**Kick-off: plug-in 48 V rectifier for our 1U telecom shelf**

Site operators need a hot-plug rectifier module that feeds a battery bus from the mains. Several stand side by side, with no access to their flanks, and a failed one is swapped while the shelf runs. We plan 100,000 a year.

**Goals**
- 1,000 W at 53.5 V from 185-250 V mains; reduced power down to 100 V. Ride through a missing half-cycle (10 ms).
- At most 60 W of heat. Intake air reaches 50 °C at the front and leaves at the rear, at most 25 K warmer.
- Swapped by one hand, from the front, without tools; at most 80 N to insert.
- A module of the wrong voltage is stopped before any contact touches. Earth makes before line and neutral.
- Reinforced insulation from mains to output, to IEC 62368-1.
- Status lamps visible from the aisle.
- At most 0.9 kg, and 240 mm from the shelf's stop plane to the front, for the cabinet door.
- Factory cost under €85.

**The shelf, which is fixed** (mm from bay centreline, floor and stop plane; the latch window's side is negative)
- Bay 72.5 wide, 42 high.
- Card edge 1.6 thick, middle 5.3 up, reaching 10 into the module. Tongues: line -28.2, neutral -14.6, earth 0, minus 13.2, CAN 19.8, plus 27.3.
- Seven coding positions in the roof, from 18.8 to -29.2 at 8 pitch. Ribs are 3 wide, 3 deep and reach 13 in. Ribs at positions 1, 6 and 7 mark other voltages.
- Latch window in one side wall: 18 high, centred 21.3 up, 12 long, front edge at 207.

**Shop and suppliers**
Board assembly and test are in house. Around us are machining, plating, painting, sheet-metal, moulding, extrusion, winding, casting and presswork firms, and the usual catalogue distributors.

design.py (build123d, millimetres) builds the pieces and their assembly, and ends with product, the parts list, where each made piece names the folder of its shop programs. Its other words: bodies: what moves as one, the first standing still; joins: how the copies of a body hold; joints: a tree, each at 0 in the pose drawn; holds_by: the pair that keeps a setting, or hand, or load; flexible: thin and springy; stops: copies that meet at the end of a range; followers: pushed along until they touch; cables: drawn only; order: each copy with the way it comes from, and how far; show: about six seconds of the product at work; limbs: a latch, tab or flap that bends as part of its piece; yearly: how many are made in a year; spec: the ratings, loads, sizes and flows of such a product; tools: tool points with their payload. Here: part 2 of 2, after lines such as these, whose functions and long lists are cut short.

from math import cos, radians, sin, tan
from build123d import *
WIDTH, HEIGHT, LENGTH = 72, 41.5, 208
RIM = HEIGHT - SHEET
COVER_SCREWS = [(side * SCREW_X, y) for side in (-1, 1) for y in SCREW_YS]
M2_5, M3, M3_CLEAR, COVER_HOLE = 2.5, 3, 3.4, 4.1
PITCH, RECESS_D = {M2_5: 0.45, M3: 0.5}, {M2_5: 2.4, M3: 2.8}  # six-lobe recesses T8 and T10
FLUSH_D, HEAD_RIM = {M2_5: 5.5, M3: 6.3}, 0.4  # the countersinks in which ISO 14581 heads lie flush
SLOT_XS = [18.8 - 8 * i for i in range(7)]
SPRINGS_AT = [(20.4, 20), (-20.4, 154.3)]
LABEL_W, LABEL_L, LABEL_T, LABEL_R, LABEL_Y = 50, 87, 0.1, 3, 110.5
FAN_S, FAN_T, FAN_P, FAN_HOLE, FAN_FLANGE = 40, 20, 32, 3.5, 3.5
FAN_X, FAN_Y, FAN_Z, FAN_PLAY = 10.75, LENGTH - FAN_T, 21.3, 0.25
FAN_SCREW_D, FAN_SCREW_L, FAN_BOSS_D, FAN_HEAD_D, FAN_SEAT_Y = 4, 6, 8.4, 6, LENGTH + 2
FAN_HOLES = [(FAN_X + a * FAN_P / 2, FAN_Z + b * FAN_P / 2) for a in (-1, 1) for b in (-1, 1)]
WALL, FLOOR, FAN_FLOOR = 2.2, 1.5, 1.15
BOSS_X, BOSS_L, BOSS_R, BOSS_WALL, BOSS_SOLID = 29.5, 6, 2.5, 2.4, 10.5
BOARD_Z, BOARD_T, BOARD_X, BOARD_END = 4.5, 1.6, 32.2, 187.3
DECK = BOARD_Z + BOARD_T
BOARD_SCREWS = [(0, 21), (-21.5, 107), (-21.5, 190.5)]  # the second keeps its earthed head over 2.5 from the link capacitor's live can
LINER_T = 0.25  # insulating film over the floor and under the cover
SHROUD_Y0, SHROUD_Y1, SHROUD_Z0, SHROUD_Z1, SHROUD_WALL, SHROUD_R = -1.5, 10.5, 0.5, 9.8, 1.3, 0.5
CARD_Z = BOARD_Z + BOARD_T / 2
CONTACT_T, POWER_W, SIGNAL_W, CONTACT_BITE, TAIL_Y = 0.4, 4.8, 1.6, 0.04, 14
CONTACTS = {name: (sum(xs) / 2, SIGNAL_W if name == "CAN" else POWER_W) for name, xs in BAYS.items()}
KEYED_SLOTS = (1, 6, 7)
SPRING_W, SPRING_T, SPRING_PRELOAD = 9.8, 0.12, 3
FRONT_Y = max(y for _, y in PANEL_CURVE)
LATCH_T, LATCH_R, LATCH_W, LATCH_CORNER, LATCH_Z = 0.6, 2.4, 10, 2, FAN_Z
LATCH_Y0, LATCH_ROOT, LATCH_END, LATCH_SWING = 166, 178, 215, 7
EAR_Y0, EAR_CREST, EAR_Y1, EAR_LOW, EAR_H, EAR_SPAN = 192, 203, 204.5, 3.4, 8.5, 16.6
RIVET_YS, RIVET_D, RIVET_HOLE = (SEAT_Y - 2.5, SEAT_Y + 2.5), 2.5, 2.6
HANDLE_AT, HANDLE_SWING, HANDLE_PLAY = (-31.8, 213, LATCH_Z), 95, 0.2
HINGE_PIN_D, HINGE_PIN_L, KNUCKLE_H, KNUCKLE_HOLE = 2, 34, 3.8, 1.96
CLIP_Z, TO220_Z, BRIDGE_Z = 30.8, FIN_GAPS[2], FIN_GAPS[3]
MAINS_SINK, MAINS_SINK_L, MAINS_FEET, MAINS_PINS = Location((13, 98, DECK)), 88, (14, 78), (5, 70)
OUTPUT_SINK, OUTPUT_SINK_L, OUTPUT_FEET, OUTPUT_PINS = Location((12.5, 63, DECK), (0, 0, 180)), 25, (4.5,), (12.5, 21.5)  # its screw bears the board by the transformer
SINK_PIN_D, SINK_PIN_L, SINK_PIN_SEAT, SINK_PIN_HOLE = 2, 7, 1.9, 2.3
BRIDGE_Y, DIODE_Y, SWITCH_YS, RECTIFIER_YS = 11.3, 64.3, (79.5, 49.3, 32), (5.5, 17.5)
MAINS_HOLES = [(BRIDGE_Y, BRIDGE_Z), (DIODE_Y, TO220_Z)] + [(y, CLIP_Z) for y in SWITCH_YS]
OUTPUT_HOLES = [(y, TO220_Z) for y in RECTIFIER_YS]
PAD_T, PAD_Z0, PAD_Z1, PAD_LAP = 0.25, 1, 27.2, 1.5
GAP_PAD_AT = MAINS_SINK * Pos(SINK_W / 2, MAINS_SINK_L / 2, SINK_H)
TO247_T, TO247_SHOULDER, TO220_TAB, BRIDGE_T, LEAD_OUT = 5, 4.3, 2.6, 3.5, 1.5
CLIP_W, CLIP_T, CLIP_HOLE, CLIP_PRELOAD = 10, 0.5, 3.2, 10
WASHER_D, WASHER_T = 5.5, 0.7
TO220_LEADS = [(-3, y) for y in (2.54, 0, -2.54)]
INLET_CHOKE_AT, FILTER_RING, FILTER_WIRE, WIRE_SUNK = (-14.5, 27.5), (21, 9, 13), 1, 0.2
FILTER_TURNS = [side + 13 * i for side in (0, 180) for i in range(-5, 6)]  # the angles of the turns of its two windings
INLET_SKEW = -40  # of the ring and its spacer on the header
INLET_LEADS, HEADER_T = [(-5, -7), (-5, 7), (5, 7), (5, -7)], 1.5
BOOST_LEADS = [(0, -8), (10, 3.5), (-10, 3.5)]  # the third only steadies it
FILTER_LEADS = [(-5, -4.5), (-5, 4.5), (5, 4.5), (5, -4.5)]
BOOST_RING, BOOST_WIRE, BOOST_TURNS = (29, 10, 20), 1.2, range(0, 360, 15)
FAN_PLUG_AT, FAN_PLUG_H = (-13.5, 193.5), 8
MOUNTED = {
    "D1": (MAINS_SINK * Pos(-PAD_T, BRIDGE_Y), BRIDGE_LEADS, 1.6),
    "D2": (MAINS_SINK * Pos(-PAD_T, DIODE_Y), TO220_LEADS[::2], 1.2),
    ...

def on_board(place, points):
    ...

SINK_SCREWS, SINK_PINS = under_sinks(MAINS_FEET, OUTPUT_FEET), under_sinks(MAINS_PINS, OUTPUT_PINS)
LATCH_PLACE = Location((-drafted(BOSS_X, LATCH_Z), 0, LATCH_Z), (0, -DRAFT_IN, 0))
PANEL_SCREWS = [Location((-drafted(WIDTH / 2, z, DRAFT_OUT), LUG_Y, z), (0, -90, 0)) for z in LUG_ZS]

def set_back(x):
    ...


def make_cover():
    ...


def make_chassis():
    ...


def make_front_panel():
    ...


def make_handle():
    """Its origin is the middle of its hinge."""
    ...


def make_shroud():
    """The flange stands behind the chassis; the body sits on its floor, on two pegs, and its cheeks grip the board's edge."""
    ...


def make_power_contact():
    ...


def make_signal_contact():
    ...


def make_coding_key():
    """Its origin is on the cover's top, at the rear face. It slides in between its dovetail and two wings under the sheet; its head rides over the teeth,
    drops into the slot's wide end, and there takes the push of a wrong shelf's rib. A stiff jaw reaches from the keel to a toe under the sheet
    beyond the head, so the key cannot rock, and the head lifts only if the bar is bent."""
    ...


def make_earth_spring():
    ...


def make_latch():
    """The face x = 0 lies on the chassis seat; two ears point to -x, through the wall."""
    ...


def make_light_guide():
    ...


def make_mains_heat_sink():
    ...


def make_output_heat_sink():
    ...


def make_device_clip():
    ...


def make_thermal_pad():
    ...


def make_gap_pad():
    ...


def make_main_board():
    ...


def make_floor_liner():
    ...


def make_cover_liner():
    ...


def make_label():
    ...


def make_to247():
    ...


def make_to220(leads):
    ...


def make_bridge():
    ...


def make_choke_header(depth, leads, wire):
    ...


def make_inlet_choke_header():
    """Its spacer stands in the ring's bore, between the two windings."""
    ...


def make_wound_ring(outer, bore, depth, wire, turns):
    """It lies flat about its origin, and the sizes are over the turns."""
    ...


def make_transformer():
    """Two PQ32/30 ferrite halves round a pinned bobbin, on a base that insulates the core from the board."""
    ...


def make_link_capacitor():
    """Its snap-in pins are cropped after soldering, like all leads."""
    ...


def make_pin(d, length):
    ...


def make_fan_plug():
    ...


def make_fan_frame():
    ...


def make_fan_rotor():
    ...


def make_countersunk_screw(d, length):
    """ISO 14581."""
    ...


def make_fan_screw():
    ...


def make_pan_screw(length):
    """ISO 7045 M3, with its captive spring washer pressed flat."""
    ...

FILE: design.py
def make_rivet():
    grip = BOSS_WALL + LATCH_T
    with BuildPart() as rivet:
        with BuildSketch(Plane.XZ):
            with BuildLine():
                Polyline((2.2, 0), (RIVET_D / 2, 0), (RIVET_D / 2, -grip), (2.2, -grip))
                RadiusArc((2.2, -grip), (0, -grip - 1.5), 2.37)
                Line((0, -grip - 1.5), (0, 1.5))
                RadiusArc((0, 1.5), (2.2, 0), 2.37)
            make_face()
        revolve()
    return rivet.part


FAN_PLACE = Location((FAN_X, FAN_Y, FAN_Z), (-90, 0, 0))

COVER_SCREW_L, SINK_SCREW_L, BOARD_SCREW_L, DEVICE_SCREW_L, PANEL_SCREW_L = 6, 10, 6, 8, 8
DEVICE_SCREWS = [(MAINS_SINK, PAD_T + BRIDGE_T, *MAINS_HOLES[0]), (MAINS_SINK, PAD_T + TO220_TAB, *MAINS_HOLES[1])] + [(OUTPUT_SINK, TO220_TAB, *at) for at in OUTPUT_HOLES]

if __name__ == "__main__":
    key, spring, clip, rivet = make_coding_key(), make_earth_spring(), make_device_clip(), make_rivet()
    switch, rectifier = make_to247(), make_to220(TO220_LEADS)
    filter_ring = make_wound_ring(*FILTER_RING, FILTER_WIRE, FILTER_TURNS)
    cover_screw, sink_screw = make_countersunk_screw(M2_5, COVER_SCREW_L), make_countersunk_screw(M3, SINK_SCREW_L)
    board_screw, device_screw = make_pan_screw(BOARD_SCREW_L), make_pan_screw(DEVICE_SCREW_L)
    panel_screw, fan_screw, sink_pin = make_countersunk_screw(M3, PANEL_SCREW_L), make_fan_screw(), make_pin(SINK_PIN_D, SINK_PIN_L)
    power_contact, signal_contact, link_capacitor = make_power_contact(), make_signal_contact(), make_link_capacitor()
    assembly = Compound(children=[
        Location() * make_chassis(),  # Chassis-1
        Location() * make_cover(),  # Cover-1
        Location() * make_front_panel(),  # Front panel-1
        Location() * make_shroud(),  # Connector shroud-1
        *[Location((x, set_back(x), CARD_Z), (0, turn, 0)) * power_contact for x, w in CONTACTS.values() if w == POWER_W for turn in (0, 180)],  # Power contact
        *[Location((CONTACTS["CAN"][0], 0, CARD_Z), (0, turn, 0)) * signal_contact for turn in (0, 180)],  # Signal contact
        Location(HANDLE_AT) * make_handle(),  # Handle-1
        Location(HANDLE_AT) * Pos(0, 0, -HINGE_PIN_L / 2) * make_pin(HINGE_PIN_D, HINGE_PIN_L),  # Hinge pin-1
        Location() * make_light_guide(),  # Light guide-1
        LATCH_PLACE * make_latch(),  # Latch-1
        *[LATCH_PLACE * Location((LATCH_T, y, 0), (0, 90, 0)) * rivet for y in RIVET_YS],  # Latch rivet
        *[Location((SLOT_XS[n - 1], 0, HEIGHT)) * key for n in KEYED_SLOTS],  # Coding key
        *[Location((x, y, RIM - SPRING_T / 2)) * spring for x, y in SPRINGS_AT],  # Earth spring
        Location((0, LABEL_Y, HEIGHT)) * make_label(),  # Label-1
        Location((0, 0, FLOOR)) * make_floor_liner(),  # Floor liner-1
        Location((0, 0, RIM - LINER_T)) * make_cover_liner(),  # Cover liner-1
        Location((0, 0, BOARD_Z)) * make_main_board(),  # Main board-1
        MAINS_SINK * make_mains_heat_sink(),  # Mains heat sink-1
        OUTPUT_SINK * make_output_heat_sink(),  # Output heat sink-1
        MAINS_SINK * Plane.YZ.offset(-PAD_T).location * make_thermal_pad(),  # Thermal pad-1
        GAP_PAD_AT * make_gap_pad(),  # Gap pad-1
        *[Location((x, y, BOARD_Z - LEAD_OUT)) * sink_pin for x, y in SINK_PINS],  # Sink pin
        *[MAINS_SINK * Pos(0, y) * clip for y in SWITCH_YS],  # Device clip
        MOUNTED["D1"][0] * make_bridge(),  # Bridge-1
        MOUNTED["D2"][0] * make_to220(TO220_LEADS[::2]),  # Boost diode-1
        *[MOUNTED[ref][0] * switch for ref in ("Q1", "Q2", "Q3")],  # Mains MOSFET
        *[MOUNTED[ref][0] * rectifier for ref in ("Q4", "Q5")],  # Rectifier MOSFET
        MOUNTED["L1"][0] * make_inlet_choke_header(),  # Inlet choke header-1
        MOUNTED["L1"][0] * Location((0, 0, HEADER_T + FILTER_RING[2] / 2), INLET_SKEW) * filter_ring,  # Inlet choke-1
        MOUNTED["L2"][0] * make_choke_header(FILTER_RING[2], FILTER_LEADS, FILTER_WIRE),  # Filter choke header-1
        MOUNTED["L2"][0] * Location((0, 0, HEADER_T + FILTER_RING[0] / 2 - FILTER_WIRE + WIRE_SUNK), (90, 0, 0)) * filter_ring,  # Filter choke-1
        MOUNTED["L3"][0] * make_choke_header(BOOST_RING[2], BOOST_LEADS, BOOST_WIRE),  # Boost choke header-1
        MOUNTED["L3"][0] * Location((0, 0, HEADER_T + BOOST_RING[0] / 2), (90, 0, 0)) * make_wound_ring(*BOOST_RING, BOOST_WIRE, BOOST_TURNS),  # Boost choke-1
        MOUNTED["T1"][0] * make_transformer(),  # Transformer-1
        *[MOUNTED[ref][0] * link_capacitor for ref in ("C7", "C8")],  # Link capacitor
        MOUNTED["J2"][0] * make_fan_plug(),  # Fan plug-1
        FAN_PLACE * make_fan_frame(),  # Fan frame-1
        FAN_PLACE * make_fan_rotor(),  # Fan rotor-1
        *[Location((x, FAN_SEAT_Y, z), (-90, 0, 0)) * fan_screw for x, z in FAN_HOLES],  # Fan screw
        *[place * panel_screw for place in PANEL_SCREWS],  # Panel screw
        *[Location((x, y, HEIGHT)) * cover_screw for x, y in COVER_SCREWS],  # Cover screw

        *[Location((x, y, 0), (180, 0, 0)) * sink_screw for x, y in SINK_SCREWS],  # Sink screw
        *[Location((x, y, DECK + WASHER_T)) * board_screw for x, y in BOARD_SCREWS],  # Board screw
        *[MAINS_SINK * Location((-CLIP_T - WASHER_T, y, CLIP_Z), (0, -90, 0)) * board_screw for y in SWITCH_YS],  # Clip screw
        *[sink * Location((-grip - WASHER_T, y, z), (0, -90, 0)) * device_screw for sink, grip, y, z in DEVICE_SCREWS],  # Device screw
    ])


def copies(name, *numbers):
    return [f"{name}-{n}" for n in numbers]


def bought_screw(name, length, start, head_grams, d=M3, pitch=PITCH[M3]):
    return {"bought": name, "material": "steel", "finish": "nickel steel", "grams": round(head_grams + 0.005 * d * d * length, 1),
            "threads": [{"male": True, "d": d, "pitch": pitch, "from": [0, 0, -start], "to": [0, 0, -length]}]}


def countersunk(d, length):
    return bought_screw(f"countersunk six-lobe screw ISO 14581 M{d}x{length}, thread lock", length, (FLUSH_D[d] - d) / 2, 0.15, d, PITCH[d])


def sems(length):
    return bought_screw(f"pan head screw M3x{length} with captive spring washer", length, WASHER_T, 0.45)


FAN = "axial fan 40 x 40 x 20, ball bearings, PWM, 12 V 5 W 14.8 CFM 320 Pa"
INLET_CHOKE, FILTER_CHOKE = (f"common-mode ring choke 21 x 13, {mount}, 2 x 1.5 mH 6 A, loss 1 W" for mount in ("horizontal", "vertical"))
BOOST_CHOKE = "powder ring choke 29 x 20, 400 uH 6 A, loss 5 W"
SOLDERED = ["Bridge-1", "Boost diode-1", *copies("Mains MOSFET", 1, 2, 3), *copies("Rectifier MOSFET", 1, 2), "Inlet choke header-1", "Filter choke header-1", "Boost choke header-1", "Transformer-1", *copies("Link capacitor", 1, 2), "Fan plug-1"]
LEAVES, PINS = copies("Power contact", *range(1, 11)) + copies("Signal contact", 1, 2), copies("Sink pin", 1, 2, 3, 4)
RINGS = ["Inlet choke-1", "Filter choke-1", "Boost choke-1"]
UP, DOWN, LEFT, RIGHT, FRONT, REAR = [0, 0, 1], [0, 0, -1], [-1, 0, 0], [1, 0, 0], [0, 1, 0], [0, -1, 0]

product = {
    "name": "48 V telecom rectifier module",
    "yearly": 100000,
    "pieces": {
        "Chassis": {"folder": "chassis", "material": "aluminium A380", "finish": "aluminium"},
        "Cover": {"folder": "cover", "material": "aluminium 5052-H32", "finish": "brushed aluminium"},
        "Front panel": {"folder": "front_panel", "material": "PC-ABS V0", "finish": "black plastic"},
        "Connector shroud": {"folder": "shroud", "material": "PBT-GF30 V0", "finish": "black plastic"},
        "Power contact": {"folder": "power_contact", "material": "phosphor bronze", "finish": "gold", "flexible": True},
        "Signal contact": {"folder": "signal_contact", "material": "phosphor bronze", "finish": "gold", "flexible": True},
        "Handle": {"folder": "handle", "material": "PA6-GF30 V0", "finish": "black plastic"},
        "Light guide": {"folder": "light_guide", "material": "PC V0", "finish": "clear"},
        "Latch": {"folder": "latch", "material": "stainless spring steel 301", "finish": "stainless steel", "flexible": True},
        "Coding key": {"folder": "coding_key", "material": "PA6 V0", "finish": "black plastic"},
        "Earth spring": {"folder": "earth_spring", "material": "stainless spring steel 301", "finish": "nickel", "flexible": True},
        "Label": {"folder": "label", "material": "PET", "finish": "white plastic"},
        "Floor liner": {"folder": "floor_liner", "material": "PC V0", "finish": "black plastic"},
        "Cover liner": {"folder": "cover_liner", "material": "PC V0", "finish": "black plastic"},
        "Main board": {"folder": "main_board", "material": "FR4", "finish": "green plastic"},
        "Mains heat sink": {"folder": "mains_heat_sink", "material": "aluminium 6063-T6", "finish": "aluminium"},
        "Output heat sink": {"folder": "output_heat_sink", "material": "aluminium 6063-T6", "finish": "aluminium"},
        "Thermal pad": {"folder": "thermal_pad", "material": "silicone", "finish": "#c98f96 plastic"},  # ceramic-filled, on glass cloth
        "Gap pad": {"folder": "gap_pad", "material": "silicone", "finish": "#c98f96 plastic"},  # soft and ceramic-filled, 3 W/mK
        "Device clip": {"folder": "device_clip", "material": "stainless spring steel 301", "finish": "stainless steel", "flexible": True},
        "Bridge": {"bought": "bridge rectifier GBU8K 800 V 8 A, loss 7.5 W", "material": "epoxy", "finish": "black plastic", "grams": 4},
        "Boost diode": {"bought": "SiC diode TO-220F 600 V 6 A, loss 4 W", "material": "epoxy", "finish": "black plastic", "grams": 2},
        "Mains MOSFET": {"bought": "MOSFET TO-247 600 V 99 mOhm, loss 3.5 W", "material": "epoxy", "finish": "black plastic", "grams": 6},
        "Rectifier MOSFET": {"bought": "MOSFET TO-220F 150 V 7.5 mOhm, loss 2.5 W", "material": "epoxy", "finish": "black plastic", "grams": 2},
        # Each ring comes fixed on its header, as one unit; its core and turns are drawn as one solid
        "Inlet choke": {"bought": INLET_CHOKE, "material": "copper on ferrite", "finish": "copper", "grams": 14},
        "Filter choke": {"bought": FILTER_CHOKE, "material": "copper on ferrite", "finish": "copper", "grams": 14},
        "Boost choke": {"bought": BOOST_CHOKE, "material": "copper on powder core", "finish": "copper", "grams": 60},
        "Inlet choke header": {"bought": INLET_CHOKE, "material": "PBT", "finish": "black plastic", "grams": 1},
        "Filter choke header": {"bought": FILTER_CHOKE, "material": "PBT", "finish": "black plastic", "grams": 1},
        "Boost choke header": {"bought": BOOST_CHOKE, "material": "PBT", "finish": "black plastic", "grams": 1},
        "Transformer": {"bought": "resonant transformer PQ32/30, 14 : 4 + 4 turns and 1 triple-insulated turn over the primary, 100 uH magnetising, 18 uH leakage, "
                                  "taped core on an insulating base, reinforced 4 kV, loss 8 W", "material": "copper on ferrite", "finish": "#c9b458 plastic", "grams": 95},
        "Link capacitor": {"bought": "snap-in electrolytic capacitor 220 uF 450 V 105 C, miniature series, 25 x 30", "material": "aluminium", "finish": "black plastic", "grams": 22},
        "Fan plug": {"bought": "4-pin 2 mm header with the fan's plug", "material": "PA66", "finish": "white plastic", "grams": 0.5},
        "Fan frame": {"bought": FAN, "material": "pbt, glass-filled", "finish": "#141416 plastic", "grams": 22},
        "Fan rotor": {"bought": FAN, "material": "pbt, glass-filled", "finish": "#141416 plastic", "grams": 13},
        "Latch rivet": {"bought": "RIVET 2.5x3"},
        "Hinge pin": {"bought": f"knurled pin {HINGE_PIN_D} x {HINGE_PIN_L}", "material": "stainless steel", "finish": "stainless steel", "grams": 0.8},
        "Sink pin": {"bought": f"knurled solder pin {SINK_PIN_D} x {SINK_PIN_L}, tinned", "material": "brass", "finish": "tin", "grams": 0.2},
        "Fan screw": bought_screw(f"thread-forming fan screw {FAN_SCREW_D} x {FAN_SCREW_L}, low head", FAN_SCREW_L, 0, 0.5, FAN_SCREW_D, -1.4) | {"finish": "black zinc steel"},
        "Panel screw": bought_screw(f"countersunk thread-forming screw for plastics {M3} x {PANEL_SCREW_L}", PANEL_SCREW_L, (FLUSH_D[M3] - M3) / 2, 0.15, pitch=-1.3),
        "Cover screw": countersunk(M2_5, COVER_SCREW_L),
        "Sink screw": countersunk(M3, SINK_SCREW_L),
        "Board screw": sems(BOARD_SCREW_L),
        "Clip screw": sems(BOARD_SCREW_L),
        "Device screw": sems(DEVICE_SCREW_L),
    },
    "bodies": {"case": ["Chassis-1"], "rotor": ["Fan rotor-1"], "handle": ["Handle-1"]},
    "joins": [
        *[[part, "Main board-1", "solder"] for part in SOLDERED + LEAVES + PINS],
        *[[leaf, "Connector shroud-1", "press"] for leaf in LEAVES],
        *[[pin, "Mains heat sink-1", "press"] for pin in PINS[:2]], *[[pin, "Output heat sink-1", "press"] for pin in PINS[2:]],
        *[[part, "Cover-1", "snap"] for part in copies("Coding key", 1, 2, 3) + copies("Earth spring", 1, 2)],
        ["Front panel-1", "Chassis-1", "snap"], ["Hinge pin-1", "Front panel-1", "press"], ["Light guide-1", "Main board-1", "press"],
        ["Label-1", "Cover-1", "glue"], ["Cover liner-1", "Cover-1", "glue"], ["Floor liner-1", "Chassis-1", "glue"], ["Gap pad-1", "Mains heat sink-1", "glue"],
    ],
    "joints": [{"name": "fan", "type": "hinge", "on": "case", "moves": "rotor", "at": [FAN_X, FAN_Y, FAN_Z], "axis": FRONT},
               {"name": "handle", "type": "hinge", "on": "case", "moves": "handle", "at": HANDLE_AT, "axis": UP, "range": [0, HANDLE_SWING], "holds_by": ["Latch-1", "Handle-1"]}],
    # The strip bends from its rivets and has no hinge, so its ears draw in 2.3 where a hinge gives 2.6
    "limbs": [{"name": "latch", "of": "Latch-1", "box": [[-EAR_H - 1, LATCH_ROOT, -EAR_SPAN], [1, LATCH_END + 1, EAR_SPAN]],
               "at": list((LATCH_PLACE * Pos(LATCH_T / 2, LATCH_ROOT)).position), "axis": list(-LATCH_PLACE.z_axis.direction), "range": [0, LATCH_SWING]}],
    "followers": [{"joint": "latch", "between": ["latch", "Handle-1"], "toward": -1}],
    "stops": [{"joint": "handle", "at": at, "between": ["Handle-1", "Front panel-1"]} for at in (0, HANDLE_SWING)],
    "cables": [{"d": 1, "finish": f"{colour} plastic", "through": [
        ["case", [FAN_X - FAN_S / 2, FAN_Y + FAN_FLANGE + 1.5 - i, FAN_Z], LEFT], ["case", [*at, DECK + FAN_PLUG_H], DOWN]]}
        for i, (colour, at) in enumerate(zip(("black", "red", "yellow", "blue"), on_board(*MOUNTED["J2"][:2])))],
    "order": [
        {"put": ["Chassis-1"]},
        {"put": ["Floor liner-1"], "from": UP, "travel": 45},
        {"put": ["Latch-1"], "path": [[12, 0, 0], [0, 0, 30]]},
        {"put": copies("Latch rivet", 1, 2), "from": RIGHT, "travel": 10},
        {"group": "mains bar", "steps": [
            {"put": ["Mains heat sink-1"]},
            {"put": PINS[:2], "from": DOWN, "travel": 10},
            {"put": ["Thermal pad-1"], "from": LEFT, "travel": 10},
            {"put": SOLDERED[:5], "from": LEFT, "travel": 10},
            {"put": copies("Device clip", 1, 2, 3), "from": LEFT, "travel": 15},
            {"put": copies("Clip screw", 1, 2, 3) + copies("Device screw", 1, 2), "from": LEFT, "travel": 15}]},
        {"group": "output bar", "steps": [
            {"put": ["Output heat sink-1"]},
            {"put": PINS[2:], "from": DOWN, "travel": 10},
            {"put": SOLDERED[5:7], "from": RIGHT, "travel": 10},
            {"put": copies("Device screw", 3, 4), "from": RIGHT, "travel": 15}]},
        {"group": "connector", "steps": [
            {"put": ["Connector shroud-1"]},
            {"put": LEAVES, "from": REAR, "travel": 20}]},
        {"group": "board", "steps": [
            {"put": ["Main board-1"]},
            {"put": ["@connector"], "from": REAR, "travel": 10},
            {"put": ["@mains bar"], "from": UP, "travel": 10},
            {"put": ["@output bar"], "from": UP, "travel": 40},
            {"put": SOLDERED[7:] + RINGS, "from": UP, "travel": 40}]},  # only the header is soldered; the fan's plug goes into it from above, after the front
        {"put": ["@board"], "from": UP, "travel": 45},
        {"put": copies("Sink screw", 1, 2, 3), "from": DOWN, "travel": 15},
        {"put": copies("Board screw", 1, 2, 3), "from": UP, "travel": 45},
        {"put": ["Light guide-1"], "from": UP, "travel": 40},
        {"group": "front", "steps": [
            {"put": ["Front panel-1"]},
            {"put": ["Fan frame-1", "Fan rotor-1"], "from": REAR, "travel": 30},
            {"put": copies("Fan screw", 1, 2, 3, 4), "from": FRONT, "travel": 15},
            {"put": ["Handle-1"], "from": FRONT, "travel": 15},
            {"put": ["Hinge pin-1"], "from": UP, "travel": 40}]},
        {"put": ["@front"], "from": FRONT, "travel": 30},
        {"put": copies("Panel screw", 1, 2), "from": LEFT, "travel": 12},
        {"put": ["Gap pad-1"], "from": UP, "travel": 10},
        {"group": "lid", "steps": [
            {"put": ["Cover-1"]},
            {"put": copies("Earth spring", 1, 2), "path": [[0, 1.1, 0], [0, 0, 10]]},
            {"put": copies("Coding key", 1, 2, 3), "from": REAR, "travel": 18},
            {"put": ["Cover liner-1"], "from": DOWN, "travel": 35}]},
        {"put": ["@lid"], "from": UP, "travel": 40},
        {"put": copies("Cover screw", 1, 2, 3, 4, 5, 6), "from": UP, "travel": 10},
        {"put": ["Label-1"], "from": UP, "travel": 10},
    ],
    "show": [{"move": {"handle": HANDLE_SWING}, "seconds": 1.2}, {"move": {"handle": 0}, "seconds": 0.8}, {"light": True, "seconds": 0.8},
             {"move": {"fan": 2160}, "seconds": 3, "steady": True}],
    "spec": {
        "volts": 230, "watts": 1000,  # it takes 100 to 250 V, and gives its 1000 W at 53.5 V from 185 V up
        "size": [WIDTH, FRONT_Y - SHROUD_Y0, 44.2],  # the height is over the earth springs; the latch's ears stand 1.6 wider
        "mates": [["Fan frame-1", "fan 40"]],
        "swap": {"pull": FRONT, "grip": "Handle-1", "release": "handle", "tools": False},
        "amps": {leaf: 18.7 / 2 for leaf in copies("Power contact", 7, 8, 9, 10)},
        "live": {f"Power contact-{n}": volts for volts, numbers in ((250, (1, 2, 3, 4)), (0, (5, 6)), (58, (7, 8, 9, 10))) for n in numbers},  # mains, earth, output
        "air": {"in": FRONT, "watts": 53, "rise": 20},
        "loads": [{"on": "Hinge pin-1", "newtons": 80, "way": FRONT, "at": HANDLE_AT}],
    },
}
